**Strawberry harvesting robot**

**Who and why**
- For greenhouse growers who can't find enough pickers.
- It travels between raised gutters on the heating pipes, cuts ripe berries by the stem and lays them in punnets.

**Picking**
- Fruit hangs 0.8 to 1.3 m above the floor, up to 0.5 m either side of the row's middle.
- Stems are 1.0 to 2.3 mm thick. Hold them with at most 10 N; cutting takes 15 N.
- One berry every 10 s.
- 3 kg payload at the tool mount, which follows ISO 9409-1-50-4-M6.

**Crates**
- Carry five Euro crates, 600 × 400 × 120 mm, each with ten 500 g punnets.
- The crate being filled is weighed, and its height adjusts by 100 mm.

**Travel**
- Pipes are 51 mm thick, 550 mm between centres, and may lie on the floor.
- It changes rows by itself on a path 2.4 m wide.
- At least 0.1 m/s on the pipes and 0.15 m/s on the path.
- Every wheel must bear where the floor is 10 mm out.
- 48 V battery: four hours' picking, recharged within four hours.

**Size and mass**
- At most 0.85 m wide, and 1.8 m high with the arm at rest.
- At most 250 kg without fruit.

**Safety and surroundings**
- People work in the same rows. They must be able to stop it from either end and from a distance.
- Nothing may fall or roll away when power fails.
- The air is humid; gutters and wet crates drip.

**Business**
- 20 a year. A premium product: uptime matters more than price.
- We are a small robot builder with a machine shop and a sheet-metal shop. There is no money for hard moulds or dies, and two fitters do all assembly.

---

**Where the shoulder has to be**

The farthest fruit hangs 0.5 m aside and 1.3 m up. An arm on top of the cabinet would have its shoulder near 1.9 m, and fruit at 0.8 m would be out of reach. So the arm stands low at the front, on a 20 mm plate and 50 mm risers, with its shoulder 703 mm above the floor.

Upper arm and forearm are 316 and 384 mm long, with the elbow 82.5 mm aside. Shoulder to wrist is at most √(316² + 82.5²) + √(384² + 82.5²) = 719 mm. The fingertips lie 324 mm beyond the wrist axis. With level fingers cutting 20 mm above the highest, farthest fruit, and the wrist axis below them, it stands 176 mm out and 552 mm up, so 579 mm from the shoulder. At the lowest fruit it would be only 184 mm away, closer than the elbow folds, so there the trolley halts short of the plant.

Six axes would save a drive, but then each tool position fixes the elbow. A seventh axis lets the elbow swing clear of a gutter while the fingers keep their line.

**Seven joints from two drives**

Payload at the flange asks 3 × 9.81 × 0.86 = 25 Nm at the shoulder. With the arm's own weight I estimate 79 Nm, still to be measured. The limit for A1 to A4 is 87 Nm. At the wrist, 3 kg centred 100 mm beyond the flange asks 6.6 Nm, against 12 Nm for A5 to A7.

Planetary gears would add backlash and length, so each joint has a flat strain wave gear and a frameless motor.

- Large drive: 0.8 Nm × 160 × 0.7 = 90 Nm continuous. At 150°/s the motor turns at 4,000 rpm.
- Small drive: 0.27 Nm × 100 × 0.7 = 19 Nm continuous.

A crossed roller bearing carries each output. A spoked 7075 ring with strain gauges measures torque, so the arm can feel contact and be led by hand. The large output flange is 42CrMo4, because its 3 mm lip carries the preload of nine M4 screws, about 54 kN. Friction then holds 54,000 × 0.15 × 0.0155 = 126 Nm.

When power fails, a sprung pin drops into a six-notch wheel on the rotor. A friction band slips at 0.7 × 160 = 112 Nm, above the holding load. As gear friction adds to it, up to 112 / 0.7 = 160 Nm, the dowels must help the screws; to be worked out. One notch is 60/160 = 0.4° at the joint, so the shoulder lets the flange sag 6 mm. With elbow and wrist it may be 11 mm.

**Links that hold the drives**

The links are curved and hollow. Milling them from solid wastes metal and can't reach inside; die casting needs tools that 20 robots a year don't repay. They are sand-cast in A356-T6 round cores, with 4 mm general walls. Seats are bored afterwards, and radial screws hold the cartridges, so a drive comes out without cutting a link. Trims and covers are printed in resin.

**Cutting without touching the berry**

Scissors alone would drop the fruit. Here one stroke does both jobs: a hardened 420 blade closes on an acetal stop, while silicone pads below it pinch the stem. The pads close to 0.6 mm, so their softness sets the grip. I estimate 0.8 to 9.8 N over the stem range. The bought jaw drive is rated at 40 N. A plain one would let the berry drop when power fails, so this one locks itself, for which I allow 50 g. A button in its flank, reached through the hood, frees the jaws by hand. The jaws open 12 mm, which leaves a 2.3 mm stem 4.8 mm a side for aiming error.

**Pipe and path on one axle**

The trolley is 2,094 mm long over its bumpers. To turn on the spot it needs 2.19 m of the 2.4 m path, and castors can't carry rail rollers. Four driven mecanum wheels instead take it sideways to the next row.

Each axle carries a 200 mm wheel and, outside it, a 110 mm flanged acetal roller. On a pipe lying on the floor, the wheel hangs 45 mm below the pipe's top and clears the floor by 6 mm. Nothing has to be raised or lowered.

With 1,000 N on one roller, 125 mm outside the bearing's middle, the 25 mm axle bears 125 Nm, or 81 MPa. Even doubled for notches, that stays below C45's 250 MPa or so in rotating bending. Each wheel's 20 Nm gives 200 N of push on the path.

On a rigid frame one mecanum wheel would lift and sideways travel would drift. The front wheels therefore hang on a rocker with ±2° of swing: 394 × sin 2° = 13.7 mm between them. The price is a narrower base at the front. A 79 Nm side moment shifts a 228 kg robot's centre of mass by 35 mm, which is safe if that centre lies over 270 mm behind the front axle. Battery and cabinet pull it back; how far, with the arm swinging, is to be worked out.

**Crates, water and electrics**

Four crates slide into the cabinet at 170 mm pitch; the fifth lies on a shelf between cabinet and arm. The electrics stand below the store, where their weight is low but drips fall. A vacuum-formed tray with a closed rim roofs them and drains through the deck.

The shelf rides on two linear guides. I drive one side only, with a 400 N screw. About 24 kg moves, so 235 N, and the shelf frame takes 235 × 0.15 = 35 Nm of racking. A second screw would need synchronising. The crate rests on a load cell through a flared cradle.

**Frame and sheet**

The chassis is welded S235 tube. Bolts pass through crush sleeves, so they can't flatten it. Deck and panels are laser-cut 5052, folded where they need stiffness and powder-coated. Cabinet, shelf and the front stop's post are sawn slot profile, which needs no tools and lets the fitters adjust.

**Cables**

48 V, data and two torque-off lines run from joint to joint through 16 and 10 mm bores. The tool's two cables climb outside, tied at the links, so they can be changed alone. Below the deck, long runs are tied under the frame's tubes.

**Building and servicing it**

Cartridges are built and calibrated on the bench. The welded chassis gets its rocker, axles and battery, then deck, the front stop on its post, electrics, cabinet with its drip tray, and shelf. The arm is added from the base outward, a cartridge and a link at a time. Trims, tool and outside cables follow, and skirts and end plates close last. The battery slides out at the left after two thumb screws and a plug.

**Check against the brief**

- Fruit positions: met on reach, with 140 mm to spare at the top; low fruit needs the trolley to halt short of it. Clearance to plants is to be tested.
- Stem grip and cut: to be tested. An estimated 9.8 N is too near the 10 N limit, so thicker pads, with a smaller gap to keep their hold on thin stems, are to be worked out.
- A berry every 10 s: to be tested. A 90° swing takes 0.6 s at full speed. The outstretched blade, 1.055 m from the shoulder, then moves at 2.76 m/s among people, and faster when elbow and wrist turn too: the arm needs a monitored speed limit, worked out from contact forces and the pressure under its slim fingertips, and shut jaws on every swing; that costs time.
- 3 kg payload: not shown, with only 8 Nm left at the shoulder on the estimate, of which a load centred 100 mm beyond the flange takes 2.5 and the sleeve's weight a further share. The arm must be weighed, and lightened if nothing remains; to be tested. The ISO mount is met.
- Five crates, 25 kg of fruit: met, but full crates are changed by hand. The farthest punnets lie 0.84 m back, where the tool can only arrive slanted. Laying fruit there is to be tested.
- Weighing: provided, to be calibrated. Height: met, 120 mm.
- Pipes: met, with about 11 mm of side play.
- Changing rows on the path: the length fits, but with the scanners' 150 mm field at both ends only 6 mm of path is left, 3 mm an end, which it can't steer to. For sideways travel it needs scanners that switch to shorter fields at the ends, to be worked out and tested.
- Speed: 0.115 m/s on pipes and 0.21 m/s on the path, met.
- Uneven floor: met, 13.7 mm.
- Battery: 48 V, 30 Ah. Four hours needs a mean draw below 360 W; to be tested. Recharging at 10 A takes 3 h, and longer by what the electrics draw, as they stay on meanwhile. If that is over 2.5 A, four hours need a stronger charger; to be tested.
- Width 760 mm and height 1,578 mm: met.
- Mass: my budget is 200 kg, but the pieces add up to an estimated 228 kg. Only 22 kg is left for errors and the sleeve: not shown until weighed; if over, the frame must lose steel.
- Stops: buttons front and rear, bumpers, scanners and belt radios are fitted; the safety circuit is to be validated. On the deck, the front button would be only 0.33 m up, which is awkward and makes people stoop under a moving arm; it must be 0.6 m or more above the floor (ISO 13850). So it stands on a post at the front left corner, 0.65 m up. The controller is set to keep the arm off the post; whether the arm and its outside cables clear it in every picking pose is to be tested.
- Power failure: met for shelf and wheels, which have brakes. The arm's let it sag 11 mm, 15 mm at the blade; the growers are yet to be asked whether that counts as falling, and if so it needs finer notches. The jaws lock without power. A 50 g berry weighs 0.5 N, and on the thinnest stem the pads' friction holds an estimated 2 × 0.8 × 0.5 = 0.8 N: enough at rest on the estimate; a brake's jolt in mid-swing is to be worked out, and the grip still to be tested.
- Drips: the tray shields the boxes below it; isolator and monitor sit above it, behind a partition. The front stop's contacts have only its cap over them, open below and at the back. To be tested. Missed for the arm. The seams at its joints are open and it wears no sleeve. It needs a waterproof one, with loops outside for the tool cables; how warm the drives get in it, and whether the arm still feels contact, are to be tested.
- Humid air: not shown. The fan draws it over open terminals; coating or sealing them is to be worked out.
- Cost: not costed. Wear life, on which uptime hangs, and the two fitters' hours are to be worked out.

**Next**

None of these three changes is in the model below yet, and it can't be released without them.

1. Arm speed, before anyone shares a row with it.
2. Scanner fields, before it changes rows alone.
3. Sleeve; dry trials may start without it.

Two cable spots need watching: the tight bend at A3's plug, and the outside tool cables near the ends of the arm's travel. Whichever fails a flexing test must be rerouted before release.

design.py (build123d, millimetres) builds the pieces and their assembly, and ends with product, the parts list, where each made piece names the folder of its shop programs. Its other words: bodies: what moves as one, the first standing still; joins: how the copies of a body hold; joints: a tree, each at 0 in the pose drawn; stops: copies that meet at the end of a range; couples: gears, screws, belts and cables; rolls: how it runs on the floor; order: each copy with the way it comes from, and how far; show: about six seconds of the product at work; along: threaded on before the wire is fixed; carries: the load of its use; yearly: how many are made in a year; spec: the ratings, loads, sizes and flows of such a product; drives: what moves each axis; tools: tool points with their payload; harnesses: wires and cables with their ends, holds and runs, cut to length. Part 1 of 6:

FILE: design.py
"""Strawberry harvesting robot: a pipe-rail trolley with a seven-axis torque-sensing arm, a stem tool, a crate shelf and a cabinet."""
import math
from bisect import bisect
from collections import defaultdict, namedtuple
from dataclasses import dataclass, replace
from functools import cache
from itertools import accumulate, pairwise

from build123d import *


RIGHT, LEFT, BACK, FRONT, UP, DOWN = (1, 0, 0), (-1, 0, 0), (0, 1, 0), (0, -1, 0), (0, 0, 1), (0, 0, -1)
SIDES = (-1, 1)
PITCH = {1.6: 0.35, 2.5: 0.45, 3: 0.5, 4: 0.7, 5: 0.8, 6: 1, 8: 1.25, 10: 1.5, 12: 1.75, 16: 1.5, 20: 1.5}
TAP_DRILL = {1.6: 1.25, 2.5: 2.05, 3: 2.5, 4: 3.3, 5: 4.2, 6: 5, 8: 6.8, 10: 8.5, 12: 10.2, 16: 14.5, 20: 18.5}
CLEARANCE = {1.6: 1.8, 2.5: 2.9, 3: 3.4, 4: 4.5, 5: 5.5, 6: 6.6, 8: 9, 10: 11}
COARSE_M5, COARSE_M6 = 6, 7
SUNK_HEAD = 2.24  # ISO 10642: head over thread
LEAD_IN = 0.3
EDGE_BREAK = 0.3  # on the cut edges of panels and plates

# ---------------------------------------------------------------- arm: axes
SHOULDER, UPPER_ARM, ELBOW_OFFSET, FOREARM, WRIST_OFFSET, FLANGE = 333, 316, 82.5, 384, 88, 107
POSE = (36, -66, -4, -109, 11, 110, 5)
RANGES = ((-166, 166), (-105, 105), (-166, 166), (-176, -7), (-165, 165), (25, 265), (-175, 175))
SHOULDER_SEAM, ELBOW_SEAM, WRIST_SEAM, HAND_SEAM = 193, 123, 19, 52  # from the axis that crosses the link
FOOT_HEIGHT, FOREARM_SEAM = SHOULDER - SHOULDER_SEAM, FOREARM - ELBOW_SEAM
GAP = 0.5  # each link ends this far from its seam

# ---------------------------------------------------------------- arm: skin
ARM_R, WRIST_R, HAND_R = 55, 47, 44
WALL, SEAT_STEP, SWING_ROOM = 4, 2.5, 1.5
CORE_PRINT = 30
ALL_ROUND, THREE_SIDES, A4_CLOCKS, A6_CLOCKS = (45, 135, 225, 315), (45, 135, 225), (45, 80, 190, 260), (75, 165, 255, 345)  # the seams' screws
A2_CLOCKS, A2_RING_CLOCKS = (10, 80, 135, 190, 260), (15, 75, 135, 165, 255)  # the first and the last are sunk in the neck's flanks
SEAT_PIN, SEAT_PIN_OUT, SEAT_PIN_CLOCK = (4, 8), 2, 90  # keys a large drive to a notch in its link
WELL = (14.5, 20)  # drilled down to a screw that a neck buries
BARREL_BLEND = 10
SWINGS = {"shoulder": (ARM_R, 0, (-15, 195)), "elbow": (ARM_R, 0, (138, -31)), "wrist": (WRIST_R, -WRIST_SEAM, ())}  # barrel, seam, ways of the neighbour's neck
CRANK_DROP, CRANK_RADIUS = 58, 62
# Rows: place along the link, low and high side along the barrel's axis, half width, rounding of the low and the high side, fullness.
FOOT_ROWS = ((-CORE_PRINT, -150, 60, 58, 45, 60, 2.3), (0, -150, 60, 58, 45, 60, 2.3), (40, -147, 57, 56, 45, 57, 2.3), (70, -136, 55, 55, 45, 55, 2.2),
             (90, -108, 55, 55, 50, 55, 2.1), (106, -72, 55, 55, 55, 55, 2), (118, -57, 55, 55, 55, 55, 2), (130, -55, 55, 55, 55, 55, 2),
             (143, -55, 55, 55, 55, 55, 2))
SHOULDER_ROWS = ((-196, -55, 55, 55, 55, 55, 2), (-165, -55, 55, 55, 55, 55, 2), (-135, -54, 61, 55, 55, 55, 2), (-105, -43, 77, 55, 56, 56, 2),
                 (-78, -22, 95, 55, 56, 56, 2), (-55, -10, 110, 55, 50, 54, 2), (-40, -13, 119, 55, 43, 52, 2), (-22, -22, 126, 55, 35, 49, 2),
                 (0, -26, 129, 55, 27, 48, 2))
ELBOW_ROWS = ((-164, -55, 55, 55, 55, 55, 2), (-125, -55, 55, 55, 55, 55, 2), (-100, -52, 55, 55, 55, 52, 2), (-78, -43, 59, 54, 53, 48, 2),
              (-58, -27, 73, 52, 51, 46, 2), (-40, -18, 92, 53, 47, 47, 2), (-20, -23, 106, 54, 33, 45, 2.2), (0, -26, 110, 55, 27, 43, 2.2))
FOREARM_ROWS = ((-264, -55, 55, 55, 55, 55, 2), (-245, -55, 56, 55, 55, 55, 2), (-225, -49, 68, 53, 55, 50, 2), (-203, -29, 84, 48, 58, 40, 2.1),
                (-180, 8, 92, 42, 52, 30, 2.3), (-155, 48, 98, 36, 28, 22, 2.5), (-128, 67, 104, 33, 18, 19, 2.6), (-95, 75, 111, 32, 17, 19, 2.6),
                (-62, 77, 119, 34, 19, 22, 2.6), (-32, 71, 127, 42, 20, 34, 2.3), (0, 58, 132, 49, 22, 50, 2))
WRIST_ROWS = ((-94, -22, 32, 38, 16, 18, 2.3), (-70, -24, 41, 46, 16, 22, 2.3), (-42, -27, 53, 47, 16, 32, 2.3), (0, -36, 54, 47, 17, 36, 2.3))
WRIST_SKEW = 9  # the wrist's web leans toward the keypad
HAND_ROWS = ((55, 88, 44, 0), (30, 88, 44, 0), (0, 88, 44, 0), (-25, 88, 43, 4), (-48, 87, 40, 9), (-72, 86, 34, 12))  # along A7, from A6, radius, tilt
KEYPAD_D, KEYPAD_LIP, KEYPAD_SEAT, KEYPAD_SKIRT, KEYPAD_SCREW = 69, 3, 61, 24, 18
KEY_R, KEY_WEB, KEY_SEAM, KEY_TICKS_R, KEY_TICK = 26.5, 6.4, 0.6, 11.5, (3.5, 1, 0.4)
KEYPAD_BORE, KEYPAD_TOP, KEYPAD_BOARD_Z, KEYPAD_POSTS, LENS_D, INSERT_D = 55, 2.5, -8.6, 44, 9, 4
KEYPAD_BOARD_D, KEYPAD_BOARD_HOLE, MAT_Z = KEYPAD_BORE - 0.6, 2.7, -KEYPAD_TOP - 0.8
SWITCH_RADII, SWITCH_HEIGHT, PLUNGER_D, PLUNGER_PLAY = (11, 21.5), 3.1, 3.5, 0.35  # under the rocker and the arc keys
ELBOW_TRIM_Y, ELBOW_CAP_Y, ELBOW_CAP_D, ELBOW_LUG = 62, 98, 66, 52
ELBOW_CAP_FLARE = 6  # of the cap's recess: it leads the cap in and blunts the rim
FIN_Y, FIN_T, FIN_REACH, FIN_SLOT = 68.5, 5, 76, (8, 3)  # the elbow trim's fin, with its slot for a cable tie
FOREARM_TRIM_LINE = ((60, 73), (-30, 96), (-115, 86), (-180, 80), (-200, 74.5), (-232, 74.5))  # along the forearm, out from its axis
# Where the skin meets the parting flatly, a trim's tail ends on a land 1 mm high along this line (across, along the link)
ELBOW_TRIM_TAIL = ((0, -69.5), (17, -66.5), (31, -59), (42, -49), (49, -40), (56, -28))
FOREARM_TRIM_TAIL = ((0, -215), (20, -210.5), (31.5, -201), (34, -192), (34.5, -181), (35.5, -168), (37, -150))
FOREARM_FLOOR = ((-178, 10), (-155, 60), (-130, 79), (-95, 86), (-62, 88), (-47, 84), (-47, 70), (-90, 10))  # the neck is cast solid up to here
FOREARM_COVER_Y, FOREARM_COVER_SLOPE, FOREARM_BOSSES = 117, 10, (-75, -156)
WRIST_TRIM_Y, WRIST_TRIM_SLOPE, WRIST_CAP_Y, WRIST_LUGS = 31, 6, 47, ((-37, -28), (37, -28))
BAND_WIDTH, BAND_T, BAND_RUNOUT = 19, 0.8, 7
BAND_BORE = 2 * (WRIST_R - BAND_T) + 0.1
TRIM_SCREW_GRIP = 3
FLANGE_D, FLANGE_PCD, FLANGE_BORE, FLANGE_DOWEL = 63, 50, 31.5, 6  # ISO 9409-1-50-4-M6
FLANGE_RING, GRIP_HEIGHT, GRIP_REACH, GRIP_CLOCK, BUTTON_AT, BUTTON_SIZE = 20, 24, 84, 45, 60, (9, 20)
THUMB_PAD, THUMB_PAD_AT, THUMB_PAD_CLOCK = (26, 10, 2), (61, 29.5, 9), 83
BUTTON_WAY, BUTTON_BODY, BUTTON_GLUE_LINE = FLANGE_RING + 12, (7.3, 18.3), 0.15


# ---------------------------------------------------------------- arm: joint drives
@dataclass(frozen=True)
class Drive:
    """A joint cartridge. Its axis is Z, the seam is at 0 and the output looks up."""
    seat: float
    seat_depth: float
    link_screw: int
    screw_depth: float
    bearing: tuple  # crossed rollers: bore, outside, width
    lip: float  # of the output flange: the cup screws' preload passes through it to the bearing
    seal: tuple
    clamp_pcd: float
    cup_d: float
    cup_depth: float
    cup_bore: float
    cup_pcd: float
    cup_screw: tuple
    cup_count: int
    spline_d: float
    spline_width: float
    spline_pcd: float
    gear_screws: int
    stator: tuple  # bore, outside, stack, winding head
    rotor_bore: float
    ball: tuple  # rotor bearing: bore, outside, width
    tube_d: float
    tube_collar: float
    spoke: float
    ratio: int

    boss_z = property(lambda j: -j.bearing[2] - j.lip)
    spline_z = property(lambda j: j.boss_z - j.cup_depth)
    shield_z = property(lambda j: j.spline_z - j.spline_width)
    motor_z = property(lambda j: j.shield_z - SHIELD_T)
    stack_z = property(lambda j: j.motor_z - 1.5 - j.stator[3])
    wall_z = property(lambda j: j.stack_z - j.stator[2] - j.stator[3] - 0.5)
    back_z = property(lambda j: j.wall_z - MOTOR_WALL)
    board_z = property(lambda j: j.back_z - SPACER)
    front_ball_z = property(lambda j: j.shield_z - 2.5)
    hub_z = property(lambda j: j.boss_z - CUP_BOSS - j.cup_screw[0] - 0.5)
    window = property(lambda j: (j.cup_pcd / 2 + 6, j.seat / 2 - 9))


CLAMP_T, SEAL_WIDTH, RIM_Z, RING_TOP, RING_SCREW_Z, PILOT = 5, 4, 6.5, 17.5, 12, 3
CUP_BOSS, SHIELD_T, MOTOR_WALL, SPACER, GEAR_THREAD = 3, 4, 4.5, 12, 6.5
STAR_D, STAR_T, STAR_TEETH, STAR_DROP, STAR_FLOAT = 40, 1.5, 6, 4, 0.1
SHAFT_TAIL, MAGNET_LIP, MAGNET_DROP = 4, 0.6, 10.6
PIN_D, PIN_STROKE, BRAKE_CLOCK, SOLENOID_AT, SOLENOID_EARS = 3, 3.5, 240, 28, 18
STAR_ROOT, STAR_NOTCH, FRICTION_BAND, BALL_FLOAT = 32, 44, 0.4, 0.2
CLAMP_GAP, CUP_DOWEL, TUBE_SEAL_WIDTH, LIP_ROOT, RACE_CHAMFER = 0.3, (3, 22), 3, 0.4, 0.5
# Encoder rings: poles of 1.28 mm, whose field dies away within 2 mm, on a master track and a nonius track 3.6 mm inside it.
POLE_WIDTH, TRACK_SPACING, OUTPUT_POLES, MOTOR_POLES = 1.28, 3.6, 64, 96
OUTPUT_RING_D, MOTOR_RING, MAGNET_T = 29, (30.5, 42.5), 1.6
GAUGE_SPAN, GAUGE_PAD, GAUGE_BOARD = (22.5, 27.5), 16, (22.6, 36, 0.8)
PHASE_CIRCLE, PHASE_CLOCKS = 45, (-95, -55, -15)
BOARD_D, BOARD_BORE, BOARD_PCD, BOARD_T, BOARD_CLOCK = 70, 14, 61, 1.6, 75
BOARD_HOLE, PHASE_HOLE, BRAKE_HOLE = 3.2, 1.5, 1
PLAY, TIGHT = 0.04, 0.03  # taken off or added to the shaft
LARGE = Drive(seat=98, seat_depth=26, link_screw=5, screw_depth=19, bearing=(50, 80, 13), lip=3, seal=(56, 64), clamp_pcd=88,
              cup_d=63, cup_depth=10, cup_bore=22, cup_pcd=31, cup_screw=(4, 25), cup_count=9,
              spline_d=85, spline_width=7, spline_pcd=79, gear_screws=8, stator=(42, 69, 12, 5), rotor_bore=28, ball=(25, 37, 7), tube_d=18, tube_collar=22, spoke=8, ratio=160)
SMALL = Drive(seat=80, seat_depth=21, link_screw=4, screw_depth=15, bearing=(35, 60, 10), lip=2, seal=(40, 47), clamp_pcd=69,
              cup_d=43, cup_depth=8, cup_bore=15, cup_pcd=22, cup_screw=(3, 20), cup_count=6,
              spline_d=68, spline_width=5, spline_pcd=61, gear_screws=4, stator=(30, 50, 8, 4), rotor_bore=19.5, ball=(17, 26, 5), tube_d=12, tube_collar=15, spoke=4, ratio=100)
ROLL = replace(SMALL, seat=LARGE.seat, link_screw=LARGE.link_screw)  # the small drive in the full-size tube

# ---------------------------------------------------------------- stem tool: Z from the flange to the tips, Y up, the jaws open along X
ADAPTER_D, ADAPTER_T, TONGUE, GRIPPER_Z, GRIPPER_SCREWS = 68, 10, (18, 10, 80), 42, (56, 72)
GRIPPER, JAW_STROKE, JAW_TAB, GRIPPER_SOCKET, PINION_D = (40, 26, 88), 6, 4, 52, 14
GRIPPER_TOP = GRIPPER_Z + GRIPPER[2]
JAW_RELEASE, RELEASE_WAY = (12, 4), 20  # a button in the gripper's flank frees the locked jaws; the hood is open over it
GRIPPER_DOWELS, GRIPPER_DOWEL, GRIPPER_SINK = (48, 64), (3, 10), 4.5
FINGER_LENGTH, FINGER_T, FINGER_ROOT, FINGER_BAR, FINGER_TAPER, FINGER_SCREWS = 84, 5.5, (-7.5, 4), 3, (22, 42), (4.5, 13.5)
FINGER_Z = GRIPPER_TOP + 3
PAD_T, PAD_LENGTH, BLADE_LENGTH, BLADE_T, BLADE_WEDGE, STOP_T, BLADE_SCREWS = 1.5, 30, 39, 0.6, 17, 1.5, (14, 29)
PAD_GAP, PAD_DROP = 0.6, 0.3  # the edge closes on the stop as on an anvil, while the pads pinch the stem below it
PAD_SHORE = 40  # Shore A: the pads' give sets the grip on the stem
FINGER_X = PAD_GAP / 2 + PAD_T
FINGER_STRIP, FINGER_TIE = (75, 1.5), (2.5, 0.8)
HOOD_W, HOOD_Y, HOOD_Z, HOOD_WALL = 54, (-22, 28), (14, 134), 2.4
CAMERA, CAMERA_Y, CAMERA_SCREWS = (90, 25, 25), -37, 45
FRUIT_SENSOR, FRUIT_SENSOR_SCREWS, FRUIT_SENSOR_GRIP = (10, 13, 22), (7, 14), 6  # under the gripper's nose
CAMERA_PLATE_SCREWS = ((-8, -24), (8, -24))

# ---------------------------------------------------------------- trolley
WHEEL_D, AXLE_D, AXLE_MIDDLE, BLOCK_HEIGHT, BLOCK_BOLTS, AXLES = 200, 25, 30, 36.5, 105, (0, 1510)  # UCP205 bearings
INNER_STUB_X, STUB_X, STUB, TUBE, SIDE_X = 21, 150, (40, 100, 2, 340), (40, 60, 2), 300
BARRELS, BARREL = 16, (22, 18, 52)  # of a mecanum wheel: middle, ends, length. Four wheels with a motor each take it sideways from row to row
CRUSH_SLEEVES, RIVET_NUT = {8: (14, TUBE[1] - TUBE[2]), 10: (18, STUB[1] - STUB[2])}, (7, 11)
GAUGE, ROLLER_D, ROLLER_FLANGE, ROLLER_WIDTH, HUB, COLLAR = 550, 110, 150, 96, 60, 34  # for 51 mm heating pipes
ARM_TUBES, POST_TUBES, TRAY_TUBES = (-150, 150), (-300, 1020, 1660), (500, 895, 1360)
FRAME_Z = WHEEL_D / 2 + BLOCK_HEIGHT + STUB[1]
FRAME_Y = (POST_TUBES[0] - TUBE[0] / 2, POST_TUBES[-1] + TUBE[0] / 2)
# The front wheels ride on a rocker, which swings between the arm tubes, so that all four wheels bear on an uneven floor
ROCKER_STUB, ROCKER_SWING, ROCKER_T, ROCKER_W, ROCKER_DEPTH, ROCKER_STOP, ROCKER_WINDOW = 240, 2, 5, 380, 124, (35, 40), (66, 56)
PIVOT_D, PIVOT_SHOULDER, PIVOT_THREAD, PIVOT_HEAD = 16, 30, (12, 18), (24, 11, 8)  # ISO 7379
# The rear pivot locates the rocker. The front one's bush floats on a longer shoulder, which takes up the weldments' errors
PIVOT_SCREWS = {"Long pivot screw": 35, "Pivot screw": PIVOT_SHOULDER}
PIVOT_BUSH, PIVOT_SLEEVE_D, PIVOT_FLOAT, PIVOT_Z = (18, 24, 1), 25, 0.25, FRAME_Z + TUBE[1] / 2
DECK_W, DECK_T, DECK_Y, DECK_LIP, DECK_SCREWS = 720, 3, (-325, 1700), 40, (-260, 40, 605, 1170, 1620)
DECK = FRAME_Z + TUBE[1] + DECK_T
DECK_WASHER = (5.3, 15, 1.2)
SKIRT_HEIGHT, SKIRT_SCREWS, END_SCREWS, EDGE_LEAD = 170, (-240, 380, 1000, 1620), 220, (-80, -50)
BATTERY, BATTERY_X, BATTERY_SOCKET = (240, 330, 130), -170, (9, 118, 107)  # it slides out through the left skirt
TRAY_DEPTH, TRAY_WALL, TRAY_RIM, TRAY_HANGER, TRAY_SCREWS = 160, 90, 15, 60, (-192, -80)
TRAY_EAR, TRAY_EAR_SCREWS = (196, 44), 184  # the battery's ears stop on the tray's
# Two scanners on opposite corners look under the skirts and end plates, each along one side and one end, 110 mm above the floor
SCANNER, SCANNER_Z, SCANNER_YS, SCANNER_SCREWS, SCANNER_LUG = (80, 50, 32), 125, (-275, 1635), 36, (56, 100, 4)
RAIL_CAMERA = (EDGE_LEAD[0], -105)  # on the rear end plate, which leads into a row
RISER, ARM_PLATE, RISER_X = 50, (220, 340, 20), 88
FOOT_Z = DECK + RISER + ARM_PLATE[2]
DECK_GROMMETS = ((235, -235), (258, -40), (-95, 1075), (62, 1250), (62, 1440), (-85, 1200), (62, 1590), (-250, -250))
GROMMET_D, TIE_MOUNT = 40, (18, 5)
BATTERY_LANE, MOTOR_LANE, ARM_LANE, TOOL_LANE, STOP_LANE, EDGE_LANE = -160, 196, 234, 262, -240, -262  # cable ways under the deck
TIE_MOUNTS = [(x, y) for x, ys in ((BATTERY_LANE, (1020,)), (MOTOR_LANE, (1020, 895, 500)), (ARM_LANE, (1020, 895, 500, *ARM_TUBES)), (TOOL_LANE, (*TRAY_TUBES, 150)),
                                   (STOP_LANE, TRAY_TUBES + ARM_TUBES), (EDGE_LANE, TRAY_TUBES + ARM_TUBES)) for y in ys]

# ---------------------------------------------------------------- cabinet
BAR, SLOT, SLOT_LIP, SLOT_DEPTH = 40, 8, 4.5, 12.25  # 40 mm profile with slot 8
CAB_W, CAB_H, CAB_Y = 540, 1270, (1000, 1680)
ROOF_T, PANEL_T, PANEL_INSET, DOOR_T = 4, 2, 2, 1.2
INNER_X = CAB_W / 2 - BAR
FRONT_SCREWS, SIDE_SCREWS = ((30, 17), (12, 440), (12, 867), (12, 1197)), (238, 684, 1130)  # from the post, above the deck
DISPLAY, DISPLAY_Z, ISOLATOR, ISOLATOR_Z = (80, 100), 1040, (80, 100), 939
SCALE_LEAD, SCALE_TIE_Y = (195, 380), 760
RUNNERS, RUNNER, RUNNER_SPACER, RUNNER_SCREW = (545, 715, 885, 1055), (50, 30, 3), 22, 19  # a crate has 5 mm of play and bears 42 mm a side
DRIP_Z, DRIP_RIM, DRIP_WIRE_WAY = 460, 17, 17  # the drip tray roofs the electrics; the front panel's wires pass before it
DRIP_T, DRIP_DRAFT, DRIP_PLAY, DRIP_LEDGE, DRIP_FALL, DRIP_WASHER = 3, 5, 2, (48, 12), 14, (6.2, 14, 2)
DRAIN_AT, DRAIN_SUMP, DRAIN_THREAD, DRAIN_HOSE, DRAIN_GROMMET = (-88, 1618), 40, (16, 12), (12, 16, 600), 22
PARTITION_T, PARTITION_Y, PARTITION_Z, PARTITION_FLANGE = 1.5, 1041, (480, 1200), 31  # the crates stop on it, clear of the switch and its wires
REAR_TOP, REAR_SCREWS, VENT_ROWS, VENT_FILTER = 490, (40, 440), (120, 136, 152, 168, 184), (304, 90, 5)
HINGES, CATCH_Z, HINGE_AT = (520, 1200), 860, (INNER_X - 8, CAB_Y[1] + 4)
STOP_AT_REAR, RADIO_AT_REAR = (-60, 400), (60, 400)
STOP_POST_H, STOP_REACH, STOP_CAP = 320, 50, (50, 95, 50)  # the front stop is 0.65 m above the floor, on a cap: width, length, depth
RESET_AT_REAR, CHARGE_AT_REAR = (-140, 400), (0, 290)
PANEL_TIES = [(x, z) for x, top in ((20, 760), (-20, 760), (-60, 960)) for z in (330, (330 + top) / 2, top)]
FAN, FAN_AT, FAN_SCREWS = (80, 76, 30), (62, 1100), 71.5  # draws air from the rear panel's vents out under the deck
EARTHS = {"Inverter": (70, 1325), "Front panel": (110, 1030), "Left panel": (-160, 1600), "Right panel": (160, 1362), "Rear panel": (95, 1630)}  # their tabs on the deck
DIN_X, DIN_Y = -25, (1070, 1640)

# ---------------------------------------------------------------- shelf
GUIDE_X, GUIDE_Y, GUIDE_H, LIFT = 150, 955, 490, 120
BRACKET, BRACKET_SCREWS, BRACKET_BOLTS, BRACKET_DECK_SCREWS = (80, 175, 6), (35, 75, 115, 155), (30, 50), (16, 68)
SHELF_W, SHELF_Y, SHELF_BARS, SHELF_ARM_Y, CAP_T = 450, (311, 907), (331, 502, 842), (466, 888), 4
CAP_TONGUE = 2  # a tall cap's second peg is flat: it grips across its bore and leaves room along the pitch
SHELF_Z = DECK + 520
SHELF_TIE_Y, SHELF_TIE_HEAD = 385, (7, 44)
ARM_X, ARM_Z = GUIDE_X - 1, SHELF_Z - 2 * BAR  # set in, so that the carriage's screws pass the carrier's cheek
CARRIER_H, SCREW_BEHIND, CARRIER_SCREWS, RAIL_SCREWS = 52, 34, (-128, -88), (-150, -90, -30, 30)
CELL, CELL_PLATE_T, WEIGH_PLATE = (150, 40, 35), 8, (300, 420, 6)
CRADLE_ARMS, CRADLE_FLARES, CRADLE_SLOPE, CRADLE_PLAY, CRADLE_CORNER = (80, 130), ((26, 26), (10, 92)), 60, 0.5, 4  # across and along the crate
CRADLE_STUDS, CRADLE_STUD = [(x, y) for x in (-45, 45) for y in (-185, 185)], (4, 16)
CRATE, CRATE_Y, CRATE_FLOOR, PUNNET = (400, 600, 120), 612, 8, (182, 112, 85)  # Euro 600 x 400
CRATE_WALL, CRATE_FOLD, CRATE_SEAM, CRATE_SLOT, CRATE_SLOT_PITCH = 15, 38, 1, (12, 60), 45


# ---------------------------------------------------------------- places, sections and holes
Bore = namedtuple("Bore", "place d depth tap thread sink ream", defaults=(0, 0, 0, False))


def spot(point, way=UP):
    """A place on a face; its Z points out of the work."""
    return Location(Plane(point, z_dir=way))


def polar(radius, angle, z=0):
    return Vector(radius * math.cos(math.radians(angle)), radius * math.sin(math.radians(angle)), z)


def circle_of(pcd, count, z, way=UP, start=0):
    return [spot(polar(pcd / 2, start + 360 * k / count, z), way) for k in range(count)]


def around(radius, z, clocks):
    return [spot(polar(radius, a, z), polar(1, a)) for a in clocks]


def lifted(places, by):
    return [p * Pos(0, 0, by) for p in places]


def plain(places, d, depth, ream=False):
    return [Bore(p, d, depth, ream=ream) for p in places]


def cleared(places, size, depth, sunk=None):
    """Clearance holes; sunk: how far a countersunk head lies under the face."""
    return [Bore(p, CLEARANCE[size], depth, sink=0 if sunk is None else round(SUNK_HEAD * size + 2 * sunk, 2)) for p in places]


def tapped(places, size, thread):
    return [Bore(p, TAP_DRILL[size], thread + 2 * PITCH[size], size, thread) for p in places]


def section(points, lead_in=0.0):
    """Half the section of a round piece from (diameter, z) corners; lead_in chamfers the outer ones."""
    corners = [Vector(d / 2, 0, z) for d, z in points]
    corners = [b for a, b in zip(corners[-1:] + corners, corners) if (b - a).length > 1e-6]
    turn = sum(a.cross(b).Y for a, b in zip(corners, corners[1:] + corners[:1]))
    out = []
    for a, b, c in zip(corners[-1:] + corners, corners, corners[1:] + corners[:1]):
        outer = lead_in and (b - a).cross(c - b).Y * turn > 1e-6 and abs((b - a).dot(c - b)) < 1e-6 and min((b - a).length, (c - b).length) > 2.2 * lead_in and b.X
        out += [b + (a - b).normalized() * lead_in, b + (c - b).normalized() * lead_in] if outer else [b]
    return Face(Wire.make_polygon(out))


def sleeve(bore, outside, z0, z1):
    return [(bore, z0), (outside, z0), (outside, z1), (bore, z1)]


def drill(holes):
    """Drills, countersinks and taps the piece in hand."""
    for h in holes:
        mouth = h.tap or h.d
        corners = [(0, 1), (h.sink + 2, 1), (mouth, (mouth - h.sink) / 2)] if h.sink else [(0, 0.2), (mouth, 0.2)]
        corners += [(h.tap, -h.thread), (h.d, -h.thread)] if h.tap else []
        add(h.place * Solid.revolve(section(corners + [(h.d, -h.depth), (0, -h.depth - 0.3 * h.d)]), 360, Axis.Z), mode=Mode.SUBTRACT, clean=False)


def rod(start, end, d):
    return Solid.make_cylinder(d / 2, (Vector(end) - Vector(start)).length, Plane(start, z_dir=Vector(end) - Vector(start)))


def block(xs, ys, zs):
    return Solid.make_box(*(max(v) - min(v) for v in (xs, ys, zs)), Plane((min(xs), min(ys), min(zs))))


def outline(points, plane=Plane.XY, radius=0):
    face = Face(Wire.make_polygon([(x, y, 0) for x, y in points]))
    face = face if face.normal_at().Z > 0 else Face(Wire.make_polygon([(x, y, 0) for x, y in points[::-1]]))
    return plane * (face.fillet_2d(radius, face.vertices()) if radius else face)


def both_sides(points):
    """An outline from its right half."""
    return [*points, *((-x, y) for x, y in points[::-1] if x)]


def turned(points, holes=(), lead_in=LEAD_IN):
    with BuildPart() as piece:
        revolve(section(points, lead_in), Axis.Z)
        drill(holes)
    return piece.part


# ---------------------------------------------------------------- sculpted bodies
def half_section(low, high, width, round_low, round_high, full):
    """Half an outline as (across, along) points: a straight flank between two rounded ends. full: 2 an ellipse, 3 fuller."""
    fit = min(1, (high - low) / (round_low + round_high))
    quarter = [(math.sin(k * math.pi / 120) ** (2 / full), abs(math.cos(k * math.pi / 120)) ** (2 / full)) for k in range(61)]
    fine = [(width * a, low + fit * round_low * (1 - b)) for a, b in quarter]
    fine += [(width * a, high - fit * round_high * (1 - b)) for a, b in quarter[::-1]]
    run = [0, *accumulate(math.dist(a, b) for a, b in zip(fine, fine[1:]))]
    spots = [(bisect(run, s := run[-1] * k / 26) - 1, s) for k in range(1, 26)]
    return [fine[0], *(tuple(a + (b - a) * (s - run[i]) / (run[i + 1] - run[i]) for a, b in zip(fine[i], fine[i + 1])) for i, s in spots), fine[-1]]


def faired(rows, wall):
    """Rows at even steps on smooth curves through the given ones, level at both ends; with wall, those of the room inside."""
    rates = [[(v - u) / (b[0] - a[0]) for u, v in zip(a, b)] for a, b in zip(rows, rows[1:])]
    level = [1] + [0] * 6
    slopes = [level, *([2 * p * q / (p + q) if p * q > 0 else 0 for p, q in zip(a, b)] for a, b in zip(rates, rates[1:])), level]
    length = rows[-1][0] - rows[0][0]
    count, out = 30, []
    for i in range(count + 1):
        s = rows[0][0] + length * i / count
        k = min(bisect([r[0] for r in rows], s), len(rows) - 1) - 1
        h = rows[k + 1][0] - rows[k][0]
        t = (s - rows[k][0]) / h
        out.append([(1 + 2 * t) * (1 - t) ** 2 * a + t * (1 - t) ** 2 * h * p + t * t * (3 - 2 * t) * b + t * t * (t - 1) * h * q
                    for a, b, p, q in zip(rows[k], rows[k + 1], slopes[k], slopes[k + 1])])
    inner = []
    for i, (s, low, high, width, round_low, round_high, full) in enumerate(out):
        a, b, c = (wall * math.hypot(1, (out[i + 1][n] - out[i - 1][n]) * count / length / 2 if 0 < i < count else 0) for n in (1, 2, 3))
        inner.append((s, low + a, high - b, width - c, round_low - a, round_high - b, full))
    return inner


def station(s, crank):
    """The plane across a link, s before its barrel. A cranked link leaves its roll axis on an arc and runs slantwise to the elbow."""
    if not crank:
        return Plane.XY.offset(s)
    slant = math.atan2(ELBOW_OFFSET, CRANK_DROP)
    lead = CRANK_RADIUS * math.tan(slant / 2)
    straight = math.hypot(ELBOW_OFFSET, CRANK_DROP) - lead
    angle = max(0, min(slant, slant + (s + straight) / CRANK_RADIUS))
    way = Vector(math.sin(angle), 0, math.cos(angle))
    on_arc = Vector(CRANK_RADIUS * (1 - way.Z) - ELBOW_OFFSET, 0, CRANK_RADIUS * way.X - CRANK_DROP - lead)
    return Plane(on_arc + way * (s + straight + CRANK_RADIUS * (slant - angle)), (way.Z, 0, -way.X), way)


@cache
def limb(rows, wall=0, crank=False, barrel=True):
    """A smooth body lofted up Z through rows, closed by half a turn of its last section about Y."""
    sides = ([], [])
    for s, *sizes in faired(rows, wall):
        plane, points = station(s, crank), half_section(*sizes)
        for side, edges in zip((1, -1), sides):
            way = plane.x_dir * side * math.dist(points[0], points[1])
            edges.append(Edge.make_spline([plane.from_local_coords((side * u, v)) for u, v in points], [way, -way], parameters=list(range(len(points))), scale=False))
    faces = list(Shell.make_loft([Wire(pair) for pair in zip(*sides)]).faces())
    faces.append(Face(Wire([edges[0] for edges in sides])))
    faces.append(Face.revolve(sides[1][-1], 180, Axis.Y) if barrel else Face(Wire([edges[-1] for edges in sides])))
    return Solid(Shell(faces))


# ---------------------------------------------------------------- arm links
Seat = namedtuple("Seat", "place d depth outside screws size sunk keyed")  # on the seam, Z into the link, X toward the cable's way


def seat(origin, inward, toward, drive, radius, output=False, clocks=ALL_ROUND):
    """The bore for a drive's housing or for its torque ring, with radial screws wherever a driver passes the necks."""
    place = Location(Plane(origin, toward, inward)) * Rot(0, 0, 45 * (clocks != ALL_ROUND))
    spots = [place * p for p in around(radius, RING_SCREW_Z if output else drive.screw_depth, clocks)]
    return Seat(place, drive.seat, RING_TOP if output else drive.seat_depth, 2 * radius, spots, drive.link_screw, 0.4, drive is LARGE)


TO_CRANK = (-ELBOW_OFFSET, 0, -CRANK_DROP)
KEYPAD = Pos(HAND_ROWS[-1][0], 0, -HAND_ROWS[-1][1]) * Rot(0, -90 - HAND_ROWS[-1][3], 0)
KEYPAD_SCREWS = around(39, -KEYPAD_SCREW, (90, 270))
SEATS = {
    "foot": [seat((0, 0, FOOT_HEIGHT), DOWN, FRONT, LARGE, ARM_R)],
    "shoulder": [seat((0, 0, -SHOULDER_SEAM), UP, BACK, LARGE, ARM_R, True), seat((0, 0, 0), BACK, DOWN, LARGE, ARM_R, clocks=A2_CLOCKS)],
    "upper arm": [seat((0, 0, 0), BACK, DOWN, LARGE, ARM_R, True, A2_RING_CLOCKS), seat((0, 0, -SHOULDER_SEAM), UP, BACK, LARGE, ARM_R, True)],
    "lower elbow": [seat((-ELBOW_OFFSET, 0, -ELBOW_SEAM), UP, RIGHT, LARGE, ARM_R), seat((0, 0, 0), BACK, TO_CRANK, LARGE, ARM_R, True, THREE_SIDES)],
    "upper elbow": [seat((0, 0, 0), BACK, TO_CRANK, LARGE, ARM_R, clocks=A4_CLOCKS), seat((-ELBOW_OFFSET, 0, -ELBOW_SEAM), UP, BACK, ROLL, ARM_R)],
    "forearm": [seat((0, 0, -FOREARM_SEAM), UP, BACK, ROLL, ARM_R, True), seat((0, WRIST_SEAM, 0), BACK, DOWN, SMALL, WRIST_R, clocks=A6_CLOCKS)],
    "wrist": [seat((0, -WRIST_SEAM, 0), BACK, DOWN, SMALL, WRIST_R - BAND_T, True, THREE_SIDES), seat((HAND_SEAM, 0, -WRIST_OFFSET), LEFT, UP, SMALL, HAND_R, clocks=THREE_SIDES),
              Seat(KEYPAD * Pos(0, 0, GAP - KEYPAD_LIP) * Rot(180, 0, 0), KEYPAD_SEAT, KEYPAD_SKIRT - 2, 72, [KEYPAD * p for p in KEYPAD_SCREWS], 3, 0.2, False)],
    "flange": [seat((0, 0, 0), UP, RIGHT, SMALL, HAND_R, True)]}
SOCKET_Y, SOCKET_Z, SOCKET_X = -100, 52, 60
FOOT_FLANGE = 9
FOOT_BOLTS = [(side * x, y) for side in SIDES for x, y in ((76, -18), (62, -134))]
ELBOW_AXES = Location(station(0, True))
FOREARM_COVER = Pos(0, FOREARM_COVER_Y, 0) * Rot(-FOREARM_COVER_SLOPE, 0, 0) * Location(Plane((0, 0, 0), LEFT, BACK))
FOREARM_TRIM_LEAN = Rot(0, 36, 0)
WRIST_WEB = Rot(0, WRIST_SKEW, 0)
WRIST_TRIM = WRIST_WEB * Pos(0, WRIST_TRIM_Y, 0) * Rot(WRIST_TRIM_SLOPE, 0, 0) * Location(Plane((0, 0, 0), LEFT, BACK))
WRIST_CAP = WRIST_WEB * Location(Plane((0, WRIST_CAP_Y, -12), LEFT, BACK))
ELBOW_TRIM_SCREWS = [ELBOW_AXES * spot((0, ELBOW_TRIM_Y, -ELBOW_LUG), BACK)]
FOREARM_TRIM_SCREWS = [FOREARM_COVER * Pos(8, s, -6.5) for s in FOREARM_BOSSES]
WRIST_TRIM_SCREWS = [WRIST_TRIM * Pos(x, y) for x, y in WRIST_LUGS]
ELBOW_PLUGS = [spot((-111, -43, -63), (-0.54, -0.8, 0.25)), spot((-112, 44, -63), (-0.58, 0.8, 0.15)), spot((-111, 0, -17.5), (-0.73, -0.13, 0.67))]
PLUGS, PLUG_SUNK = {"upper arm": [spot((-25, 82, -88), (-0.39, 0.76, -0.52))], "lower elbow": ELBOW_PLUGS, "upper elbow": ELBOW_PLUGS}, 0.4  # sunk screws in the necks' walls


def along(place, z0, z1, d):
    return place * rod((0, 0, z0), (0, 0, z1), d)


def cored(room, link, lugs=()):
    """The room in a link as cast: narrowed to a collar at each seat, and open through it."""
    with BuildPart() as core:
        add(room)
        for s in SEATS[link]:
            add(along(s.place, -CORE_PRINT, s.depth + WALL, s.outside - 1), mode=Mode.SUBTRACT)
            add(along(s.place, -CORE_PRINT, s.depth + WALL, s.d - 2 * SEAT_STEP))
        for lug in (*lugs, *(along(p, -2, 30, 18) for s in SEATS[link] for p in s.screws if under_neck(link, p))):
            add(lug, mode=Mode.SUBTRACT)
    return core.solids().sort_by(SortBy.VOLUME)[-1]


@cache
def swing_outline(link, wall=0):
    """Where the neighbouring link turns: its barrel, and its neck at both ends of the range."""
    radius, _, necks = SWINGS[link]
    with BuildSketch() as room:
        Circle(radius + SWING_ROOM + wall)
        for angle in necks:
            Rectangle(3 * radius, 2 * (radius + SWING_ROOM + wall), rotation=angle, align=(Align.MIN, Align.CENTER))
    return room.face()


def swing(link, wall=0):
    return Solid.extrude(Plane.XZ.offset(-SWINGS[link][1] - GAP - wall) * swing_outline(link, wall), (0, -80, 0))


def under_neck(link, place):
    skin = {"foot": (FOOT_ROWS, 0, False, False), "shoulder": (SHOULDER_ROWS,), "upper arm": (SHOULDER_ROWS,), "upper elbow": (ELBOW_ROWS, 0, True)}.get(link)
    return bool(skin) and limb(*skin).is_inside((place * Pos(0, 0, 0.4)).position)


def link_holes(link):
    holes = plain(lifted([p for s in SEATS[link] for p in s.screws if under_neck(link, p)], WELL[1]), *WELL)
    holes += [h for s in SEATS[link] for h in cleared(s.screws, s.size, 10, s.sunk)]
    lugs = {"lower elbow": ELBOW_TRIM_SCREWS, "upper elbow": ELBOW_TRIM_SCREWS, "forearm": FOREARM_TRIM_SCREWS, "wrist": WRIST_TRIM_SCREWS}
    if link == "foot":
        holes += cleared([spot((x, y, FOOT_FLANGE)) for x, y in FOOT_BOLTS], 8, FOOT_FLANGE + 1)
        holes += tapped([spot((SOCKET_X, SOCKET_Y, SOCKET_Z), RIGHT)], 20, 16) + tapped([spot((-SOCKET_X, SOCKET_Y, SOCKET_Z), LEFT)], 16, 16)
    plugs = [h._replace(d=TAP_DRILL[3], tap=3, thread=h.depth) for h in cleared(PLUGS.get(link, []), 3, 2 * WALL, PLUG_SUNK)]
    return holes + plugs + tapped(lugs.get(link, []), 3, 6)


SEAT_NOTCH_DEPTH = RING_SCREW_Z + SEAT_PIN[0] / 2 + 0.5


@cache
def seat_notch():
    width = SEAT_PIN[0] + PLAY
    with BuildSketch(mode=Mode.PRIVATE) as notch, Locations(polar(LARGE.seat / 2, SEAT_PIN_CLOCK)):
        SlotOverall(2 * SEAT_PIN_OUT + width, width, rotation=SEAT_PIN_CLOCK)
    return notch.face()


def machine(link):
    """Faces and bores the seats of the link in hand, and drills it."""
    for s in SEATS[link]:
        add(s.place * Solid.revolve(section([(0, -8), (s.outside + 2, -8), (s.outside + 2, GAP), (s.d + 2 * LEAD_IN, GAP), (s.d, GAP + LEAD_IN), (s.d, s.depth), (0, s.depth)]),
                                    360, Axis.Z), mode=Mode.SUBTRACT)
        if s.keyed:
            add(s.place * Solid.extrude(seat_notch(), (0, 0, SEAT_NOTCH_DEPTH)), mode=Mode.SUBTRACT)
    drill(link_holes(link))


@cache
def foot_skin(stock=0):
    with BuildPart() as skin:
        extrude(outline(both_sides([(0, 76), (55, 56), (101, -18), (77, -146), (0, -157)]), Plane.XY.offset(-stock), 22), FOOT_FLANGE + 4 + stock)
        extrude(outline(both_sides([(0, FOOT_FLANGE + 3), (110, FOOT_FLANGE), (110, 30)]), Plane.XZ), 200, both=True, mode=Mode.SUBTRACT)
        add(limb(FOOT_ROWS, barrel=False))
        add([rod((0, SOCKET_Y, SOCKET_Z), (side * (SOCKET_X + stock), SOCKET_Y, SOCKET_Z), d) for side, d in ((1, 30), (-1, 24))])
        split(bisect_by=Plane.XY.offset(-stock))
    return skin.part


@cache
def link_core(link):
    if link == "foot":
        return cored(limb(FOOT_ROWS, WALL, barrel=False), link)
    if link in ("shoulder", "upper arm"):
        return cored(limb(SHOULDER_ROWS, WALL) - swing("shoulder", WALL), link)
    if link == "forearm":
        room = limb(FOREARM_ROWS, WALL) + rod((0, WRIST_SEAM, 0), (0, 88, 0), 2 * (WRIST_R - WALL))
        floor = Solid.extrude(outline([(y, z) for z, y in FOREARM_FLOOR], Plane.YZ.offset(-70)), (140, 0, 0))
        return cored(room, link, [floor, *(along(p, -reach, 6.5, 10) for p, reach in zip(FOREARM_TRIM_SCREWS, (25, 70)))])
    if link == "wrist":
        room = (WRIST_WEB * limb(WRIST_ROWS, WALL) - swing("wrist", WALL)) + hand(WALL)
        return cored(room, link, [along(p, -12, 20, 13) for p in WRIST_TRIM_SCREWS])
    lug = ELBOW_AXES * block((-4.5, 4.5), (ELBOW_TRIM_Y - 10, ELBOW_TRIM_Y + 30), (-ELBOW_LUG - 40, -ELBOW_LUG + 5))
    return cored(limb(ELBOW_ROWS, WALL, True) - swing("elbow", WALL), link, [lug])


@cache
def hand(wall=0):
    """The barrel of A7, tapering to the keypad."""
    return Solid.make_loft([Pos(x, 0, -z) * Rot(0, -90 - tilt, 0) * Rot(0, 0, 180) * Wire.make_circle(r - wall) for x, z, r, tilt in HAND_ROWS])


@cache
def forearm_skin():
    blade, barrel = limb(FOREARM_ROWS), rod((0, WRIST_SEAM - 3, 0), (0, 84, 0), 2 * WRIST_R)
    skin = blade + barrel
    return skin.fillet(BARREL_BLEND, [e for e in skin.edges().filter_by(GeomType.BSPLINE) if abs(math.hypot((e @ 0.5).X, (e @ 0.5).Z) - WRIST_R) < 0.05])


@cache
def wrist_skin():
    return WRIST_WEB * limb(WRIST_ROWS) + hand()


@cache
def trim_side(link):
    """The side of a link's parting on which its trim lies."""
    if link == "forearm":
        line = [(y, z) for z, y in FOREARM_TRIM_LINE]
        return Solid.extrude(outline([*line, (150, line[-1][1]), (150, line[0][1])], Plane.YZ.offset(-70)), (140, 0, 0))
    if link == "wrist":
        return WRIST_TRIM * block((-60, 60), (-54, 60), (0, 40))
    return ELBOW_AXES * block((-70, 70), (ELBOW_TRIM_Y, 130), (-ELBOW_LUG - 30, 70))


@cache
def make_foot():
    with BuildPart() as foot:
        add(foot_skin())
        add(link_core("foot"), mode=Mode.SUBTRACT)
        with BuildSketch(Plane.XY.offset(FOOT_FLANGE)), Locations(*FOOT_BOLTS):
            Circle(9)
        extrude(amount=5, mode=Mode.SUBTRACT)
        machine("foot")
    return foot.part


def shoulder_link(link):
    with BuildPart() as piece:
        add(limb(SHOULDER_ROWS))
        add(swing("shoulder"), mode=Mode.SUBTRACT)
        add(link_core(link), mode=Mode.SUBTRACT)
        machine(link)
    return piece.part


def elbow_link(link):
    with BuildPart() as piece:
        add(limb(ELBOW_ROWS, crank=True))
        add(swing("elbow"), mode=Mode.SUBTRACT)
        add(link_core(link), mode=Mode.SUBTRACT)
        add(trim_side(link), mode=Mode.SUBTRACT)
        machine(link)
    return piece.part


@cache
def make_shoulder():
    return shoulder_link("shoulder")


@cache
def make_upper_arm():
    return shoulder_link("upper arm")


@cache
def make_lower_elbow():
    return elbow_link("lower elbow")


@cache
def make_upper_elbow():
    return elbow_link("upper elbow")


@cache
def make_forearm():
    with BuildPart() as forearm:
        add(forearm_skin())
        add(link_core("forearm"), mode=Mode.SUBTRACT)
        add(trim_side("forearm") - [along(p, -20, 0, 10) for p in FOREARM_TRIM_SCREWS], mode=Mode.SUBTRACT)
        machine("forearm")
    return forearm.part

@cache
def make_wrist():
    with BuildPart() as wrist:
        add(wrist_skin())
        add(swing("wrist"), mode=Mode.SUBTRACT)
        add(link_core("wrist"), mode=Mode.SUBTRACT)
        add(trim_side("wrist"), mode=Mode.SUBTRACT)
        with BuildSketch(Plane.XZ.offset(WRIST_SEAM - BAND_WIDTH - 1)):  # the band's seat
            SlotArc(Edge.make_circle(WRIST_R - BAND_T + 6, start_angle=-BAND_RUNOUT, end_angle=180 + BAND_RUNOUT), 12)
        extrude(amount=2 * BAND_WIDTH, mode=Mode.SUBTRACT)
        machine("wrist")
    return wrist.part


@cache
def make_wrist_band():
    with BuildPart() as band:
        revolve(section(sleeve(BAND_BORE, BAND_BORE + 2 * BAND_T, 0, BAND_WIDTH)), Axis.Z, 180)
    return band.part


def trim_screw_seats(screws):
    for p in screws:
        add([along(p, -1, 30, CLEARANCE[3]), along(p, TRIM_SCREW_GRIP, 40, 6.5)], mode=Mode.SUBTRACT)


def beyond_tail(half):
    """What is cut off a trim's tail, so that it has no feather edge."""
    line, far = [*((-x, z) for x, z in half[:0:-1]), *half], half[0][1] - 10
    with BuildSketch(mode=Mode.PRIVATE) as waste:
        with BuildLine():
            Spline(*line)
            Polyline(line[0], (line[0][0], far), (line[-1][0], far), line[-1])
        make_face()
    return Solid.extrude(Plane.XZ * waste.face(), (0, 130, 0))


@cache
def make_elbow_trim():
    with BuildPart() as trim:
        add(limb(ELBOW_ROWS, crank=True))
        add(trim_side("lower elbow"), mode=Mode.INTERSECT)
        add(ELBOW_AXES * beyond_tail(ELBOW_TRIM_TAIL), mode=Mode.SUBTRACT)
        with BuildSketch(Plane(ELBOW_AXES * Location(Plane.XZ.offset(-FIN_Y)))) as fin:
            Polygon(*both_sides([(9, -FIN_REACH), (43, -32)]), align=None)
            fillet(fin.vertices().group_by(Axis.Y)[0], 12)
            with Locations((0, 1.5 * FIN_SLOT[1] - FIN_REACH)):
                SlotOverall(*FIN_SLOT, mode=Mode.SUBTRACT)
        extrude(amount=FIN_T / 2, both=True)
        add(link_core("lower elbow") - rod((0, ELBOW_CAP_Y - 1.6, 0), (0, 130, 0), 100), mode=Mode.SUBTRACT)
        with BuildSketch(Plane((0, ELBOW_CAP_Y, 0), z_dir=BACK)):
            Circle(ELBOW_CAP_D / 2 + 0.3)
        extrude(amount=20, taper=-ELBOW_CAP_FLARE, mode=Mode.SUBTRACT)
        add(rod((0, 85, 0), (0, 130, 0), ELBOW_CAP_D - 6), mode=Mode.SUBTRACT)
        lip = [(96, ELBOW_TRIM_Y - 4), (100, ELBOW_TRIM_Y - 4), (100, ELBOW_TRIM_Y + 0.5), (104, ELBOW_TRIM_Y + 0.5), (102, ELBOW_TRIM_Y + 10), (96, ELBOW_TRIM_Y + 10)]
        add(ELBOW_AXES * Rot(-90, 0, 170) * Solid.revolve(section(lip), 200, Axis.Z))
        trim_screw_seats(ELBOW_TRIM_SCREWS)
    return trim.part


@cache
def make_elbow_cap():
    with BuildPart() as cap:
        add(limb(ELBOW_ROWS, crank=True))
        add(rod((0, ELBOW_CAP_Y, 0), (0, 130, 0), ELBOW_CAP_D), mode=Mode.INTERSECT)
        add(limb(ELBOW_ROWS, 2, True) & rod((0, 85, 0), (0, 130, 0), ELBOW_CAP_D - 6), mode=Mode.SUBTRACT)
    return cap.part


@cache
def forearm_inlay(gap=0.0):
    """The forearm's cover: a round head, a slim tail and a hook."""
    with BuildSketch() as inlay:
        Polygon((-31, 29), (-31, -22), (-13, -82), (4, -92), (4, -144), (-15, -151), (-15, -188), (16, -188), (18, -75), (31, -22), (31, 29), align=None)
        fillet(inlay.vertices().group_by(Axis.Y)[-1], 30)
        fillet(inlay.vertices().group_by(Axis.Y)[0], 14)
        fillet(inlay.vertices().filter_by_position(Axis.Y, -78, -20), 80)
        fillet(inlay.vertices().filter_by(lambda v: -153 < v.Y < -81 and v.X < 10), 6)
        if gap:
            offset(amount=gap)
    return FOREARM_COVER * Pos(0, 0, -gap / 4) * Solid.extrude(inlay.face(), (0, 0, 30))


@cache
def make_forearm_trim():
    with BuildPart() as trim:
        add(forearm_skin())
        add(trim_side("forearm"), mode=Mode.INTERSECT)
        add(beyond_tail(FOREARM_TRIM_TAIL), mode=Mode.SUBTRACT)
        add(link_core("forearm") - FOREARM_COVER * block((-60, 60), (-260, 60), (-2, 40)), mode=Mode.SUBTRACT)
        add([along(p, -20, 0, 11) for p in FOREARM_TRIM_SCREWS], mode=Mode.SUBTRACT)
        add(forearm_inlay(0.3), mode=Mode.SUBTRACT)
        trim_screw_seats(FOREARM_TRIM_SCREWS)
    with BuildPart() as leaning:  # as it stands in the printer
        add(FOREARM_TRIM_LEAN * trim.part)
    return leaning.part


@cache
def make_forearm_cover():
    with BuildPart() as cover:
        add(limb(FOREARM_ROWS))
        add(forearm_inlay(), mode=Mode.INTERSECT)
    return cover.part


def wrist_inlay(gap=0.0):
    return WRIST_CAP * Solid.extrude(outline(both_sides([(20 + gap, -31 - gap), (20 + gap, 31 + gap)]), radius=16 + gap), (0, 0, 20))


@cache
def make_wrist_trim():
    with BuildPart() as trim:
        add(wrist_skin())
        add(trim_side("wrist"), mode=Mode.INTERSECT)
        add(link_core("wrist") - WRIST_CAP * block((-60, 60), (-60, 60), (-2, 20)), mode=Mode.SUBTRACT)
        add(wrist_inlay(0.3), mode=Mode.SUBTRACT)
        trim_screw_seats(WRIST_TRIM_SCREWS)
    return trim.part


@cache
def make_wrist_cap():
    with BuildPart() as cap:
        add(WRIST_WEB * limb(WRIST_ROWS))
        add(wrist_inlay(), mode=Mode.INTERSECT)
    return cap.part


@cache
def keys(gap=0.0):
    """A round rocker inside four arc keys."""
    with BuildSketch() as pad:
        Circle(KEY_R + gap)
        Circle(18 - gap, mode=Mode.SUBTRACT)
        for angle in (45, -45):
            Rectangle(KEYPAD_D, KEY_WEB - 2 * gap, rotation=angle, mode=Mode.SUBTRACT)
        fillet(pad.vertices(), 1.5)
        Circle(15.5 + gap)
    return pad.sketch


@cache
def make_keypad_bezel():
    with BuildPart() as bezel:
        revolve(section([(0, 0), (KEYPAD_D - 4, 0), (KEYPAD_D, -1.5), (KEYPAD_D, -KEYPAD_LIP), (KEYPAD_SEAT - 0.4, -KEYPAD_LIP), (KEYPAD_SEAT - 0.4, 1 - KEYPAD_SKIRT),
                         (KEYPAD_SEAT - 2, -KEYPAD_SKIRT), (KEYPAD_BORE, -KEYPAD_SKIRT), (KEYPAD_BORE, -KEYPAD_TOP), (0, -KEYPAD_TOP)]), Axis.Z)
        extrude(keys(0.4), -KEYPAD_TOP, mode=Mode.SUBTRACT)
        with BuildSketch(), Locations([Rot(0, 0, side * 135) * Pos(KEY_R - 4, side * KEY_WEB / 2) for side in SIDES]):  # the top key's seams run on to the rim
            Rectangle(KEYPAD_D / 4, KEY_SEAM, align=(Align.MIN, Align.CENTER))
        extrude(amount=-KEY_SEAM, mode=Mode.SUBTRACT)
        posts = circle_of(KEYPAD_POSTS, 4, KEYPAD_BOARD_Z, DOWN, 45)
        add([along(p, 0, KEYPAD_BOARD_Z + 1, 5) for p in posts])
        drill(plain(posts, 1.7, 5.4) + plain(around(KEYPAD_SEAT / 2, -KEYPAD_SCREW, (90, 270)), INSERT_D + 0.1, 4))
    return bezel.part


@cache
def make_threaded_insert():
    return turned([(3, -2.9), (INSERT_D, -2.9), (INSERT_D, 0), (5.5, 0), (5.5, 1), (3, 1)], lead_in=0)


@cache
def make_key_mat():
    with BuildPart() as mat:
        revolve(section(sleeve(0, KEYPAD_BOARD_D, MAT_Z, -KEYPAD_TOP)), Axis.Z)
        extrude(Pos(0, 0, -KEYPAD_TOP) * keys(), KEYPAD_TOP + 1)
        with BuildSketch(Plane.XY.offset(1)), PolarLocations(KEY_TICKS_R, 4):  # ribs by which a finger finds the rocker's four ways
            SlotOverall(*KEY_TICK[:2])
        extrude(amount=KEY_TICK[2], taper=10)
        with BuildSketch(Plane.XY.offset(MAT_Z)):  # a plunger over each switch
            for radius in SWITCH_RADII:
                with PolarLocations(radius, 4):
                    Circle(PLUNGER_D / 2)
        extrude(amount=KEYPAD_BOARD_Z + SWITCH_HEIGHT + PLUNGER_PLAY - MAT_Z)
        with BuildSketch(Plane.XY.offset(MAT_Z)), PolarLocations(KEYPAD_POSTS / 2, 4, 45):  # it stands on the board between the keys only
            Circle(3.6)
        extrude(amount=KEYPAD_BOARD_Z - MAT_Z)
        with BuildSketch():
            Circle(LENS_D / 2)
            with PolarLocations(KEYPAD_POSTS / 2, 4, 45):
                Circle(2.6)
        extrude(amount=KEYPAD_BOARD_Z, both=True, mode=Mode.SUBTRACT)
    return mat.part


LENS = [(0, 1.5), (LENS_D + 0.4, 1.5), (LENS_D + 0.4, MAT_Z), (LENS_D + 2, MAT_Z), (LENS_D + 2, MAT_Z - 1.5), (0, MAT_Z - 1.5)]


@cache
def make_keypad_lens():
    return turned(LENS)


@cache
def make_keypad_board():
    with BuildPart() as board:
        with BuildSketch():
            Circle(KEYPAD_BOARD_D / 2)
            with PolarLocations(KEYPAD_POSTS / 2, 4, 45):
                Circle(KEYPAD_BOARD_HOLE / 2, mode=Mode.SUBTRACT)
        extrude(amount=BOARD_T)
    return board.part


FLANGE_TOP = FLANGE - HAND_SEAM
TOOL_FLANGE = [(SMALL.seat, GAP), (2 * HAND_R, GAP), (2 * HAND_R, FLANGE_RING), (FLANGE_D, FLANGE_RING), (FLANGE_D, FLANGE_TOP), (FLANGE_BORE, FLANGE_TOP),
               (FLANGE_BORE, FLANGE_TOP - 12), (FLANGE_D - 7, FLANGE_TOP - 12), (FLANGE_D - 7, RING_TOP), (SMALL.seat, RING_TOP)]
TOOL_FLANGE_HOLES = (cleared(SEATS["flange"][0].screws, 4, 6, 0.4) + tapped(circle_of(FLANGE_PCD, 4, FLANGE_TOP, start=45), 6, 8)
                     + plain([spot((FLANGE_PCD / 2, 0, FLANGE_TOP))], FLANGE_DOWEL, 7, ream=True) + plain(around(FLANGE_D / 2, BUTTON_WAY, [GRIP_CLOCK]), 8, 6))


@cache
def make_tool_flange():
    return turned(TOOL_FLANGE, TOOL_FLANGE_HOLES)


@cache
def make_guiding_grip():
    with BuildPart() as grip:
        with BuildSketch() as plan:
            Circle(HAND_R)
            Polygon((14, -41), (56, -29), (GRIP_REACH - 2, -28), (GRIP_REACH, 0), (GRIP_REACH - 2, 28), (56, 29), (14, 41), align=None)
            fillet(plan.vertices().filter_by_position(Axis.X, 50, 60), 60)
            fillet(plan.vertices().filter_by_position(Axis.X, GRIP_REACH - 3, GRIP_REACH - 1), 5)
        extrude(amount=GRIP_HEIGHT)
        extrude(outline([(HAND_R, GRIP_HEIGHT), (GRIP_REACH + 1, GRIP_HEIGHT - 10), (GRIP_REACH + 1, GRIP_HEIGHT)], Plane.XZ), HAND_R, both=True, mode=Mode.SUBTRACT)
        add(rod((0, 0, 0), (0, 0, GRIP_HEIGHT), FLANGE_D + 0.3), mode=Mode.SUBTRACT)
        with BuildSketch(Plane(THUMB_PAD_AT, polar(1, THUMB_PAD_CLOCK + 90), polar(1, THUMB_PAD_CLOCK))):
            RectangleRounded(*THUMB_PAD[:2], 2)
        extrude(amount=THUMB_PAD[2], both=True)
        with BuildSketch(), Locations((BUTTON_AT, 0)):
            RectangleRounded(*BUTTON_BODY, 1)
            offset(amount=BUTTON_GLUE_LINE)
        extrude(amount=15, mode=Mode.SUBTRACT)
        add(block((0, BUTTON_AT + 5), (-5, 5), (7, 16)), mode=Mode.SUBTRACT)  # the button's lead
    return grip.part


@cache
def make_guiding_button():
    with BuildPart() as button:
        with BuildSketch():
            RectangleRounded(*BUTTON_SIZE, 2.5)
        extrude(amount=-2)
        with BuildSketch():
            RectangleRounded(*BUTTON_BODY, 1)
        extrude(amount=14)
    return button.part


@cache
def make_arm_socket():
    return turned([(0, -22), (20, -22), (20, 0), (27, 0), (27, 5), (23, 5), (23, 16), (0, 16)])


@cache
def make_blanking_plug():
    return turned([(0, -10), (16, -10), (16, 0), (20, 0), (20, 4), (15, 4), (15, 14), (0, 14)])


# ---------------------------------------------------------------- joint drives
def clamp_screws(j):
    return circle_of(j.clamp_pcd, 6, CLAMP_T)


def cup_screws(j, z):
    return circle_of(j.cup_pcd, j.cup_count, z, DOWN)


def cup_dowels(j, z):
    return circle_of(j.cup_pcd, 3, z, DOWN, 180 / j.cup_count)


def seat_pins(j, side):
    """side: 1 in the torque ring, -1 in the housing."""
    return around(j.seat / 2, side * RING_SCREW_Z, [side * SEAT_PIN_CLOCK] * (j is LARGE))


def seat_pin_holes(j, side):
    return plain(seat_pins(j, side), SEAT_PIN[0], SEAT_PIN[1] - SEAT_PIN_OUT + 0.5, ream=True)


def gear_screws(j, z):
    return circle_of(j.spline_pcd, j.gear_screws, z, DOWN, 22.5 * (j.gear_screws == 8))


def board_posts(z):
    return circle_of(BOARD_PCD, 3, z, DOWN, BOARD_CLOCK)


def solenoid_screws(z):
    return [Rot(0, 0, BRAKE_CLOCK) * spot((SOLENOID_AT + 1, side * SOLENOID_EARS / 2, z), DOWN) for side in SIDES]


def groove(d, z):
    """For an O-ring of 1 mm cord, downward past z."""
    return [(d - PLAY, z + 0.65), (d - 1.6, z + 0.65), (d - 1.6, z - 0.65), (d - PLAY, z - 0.65)]
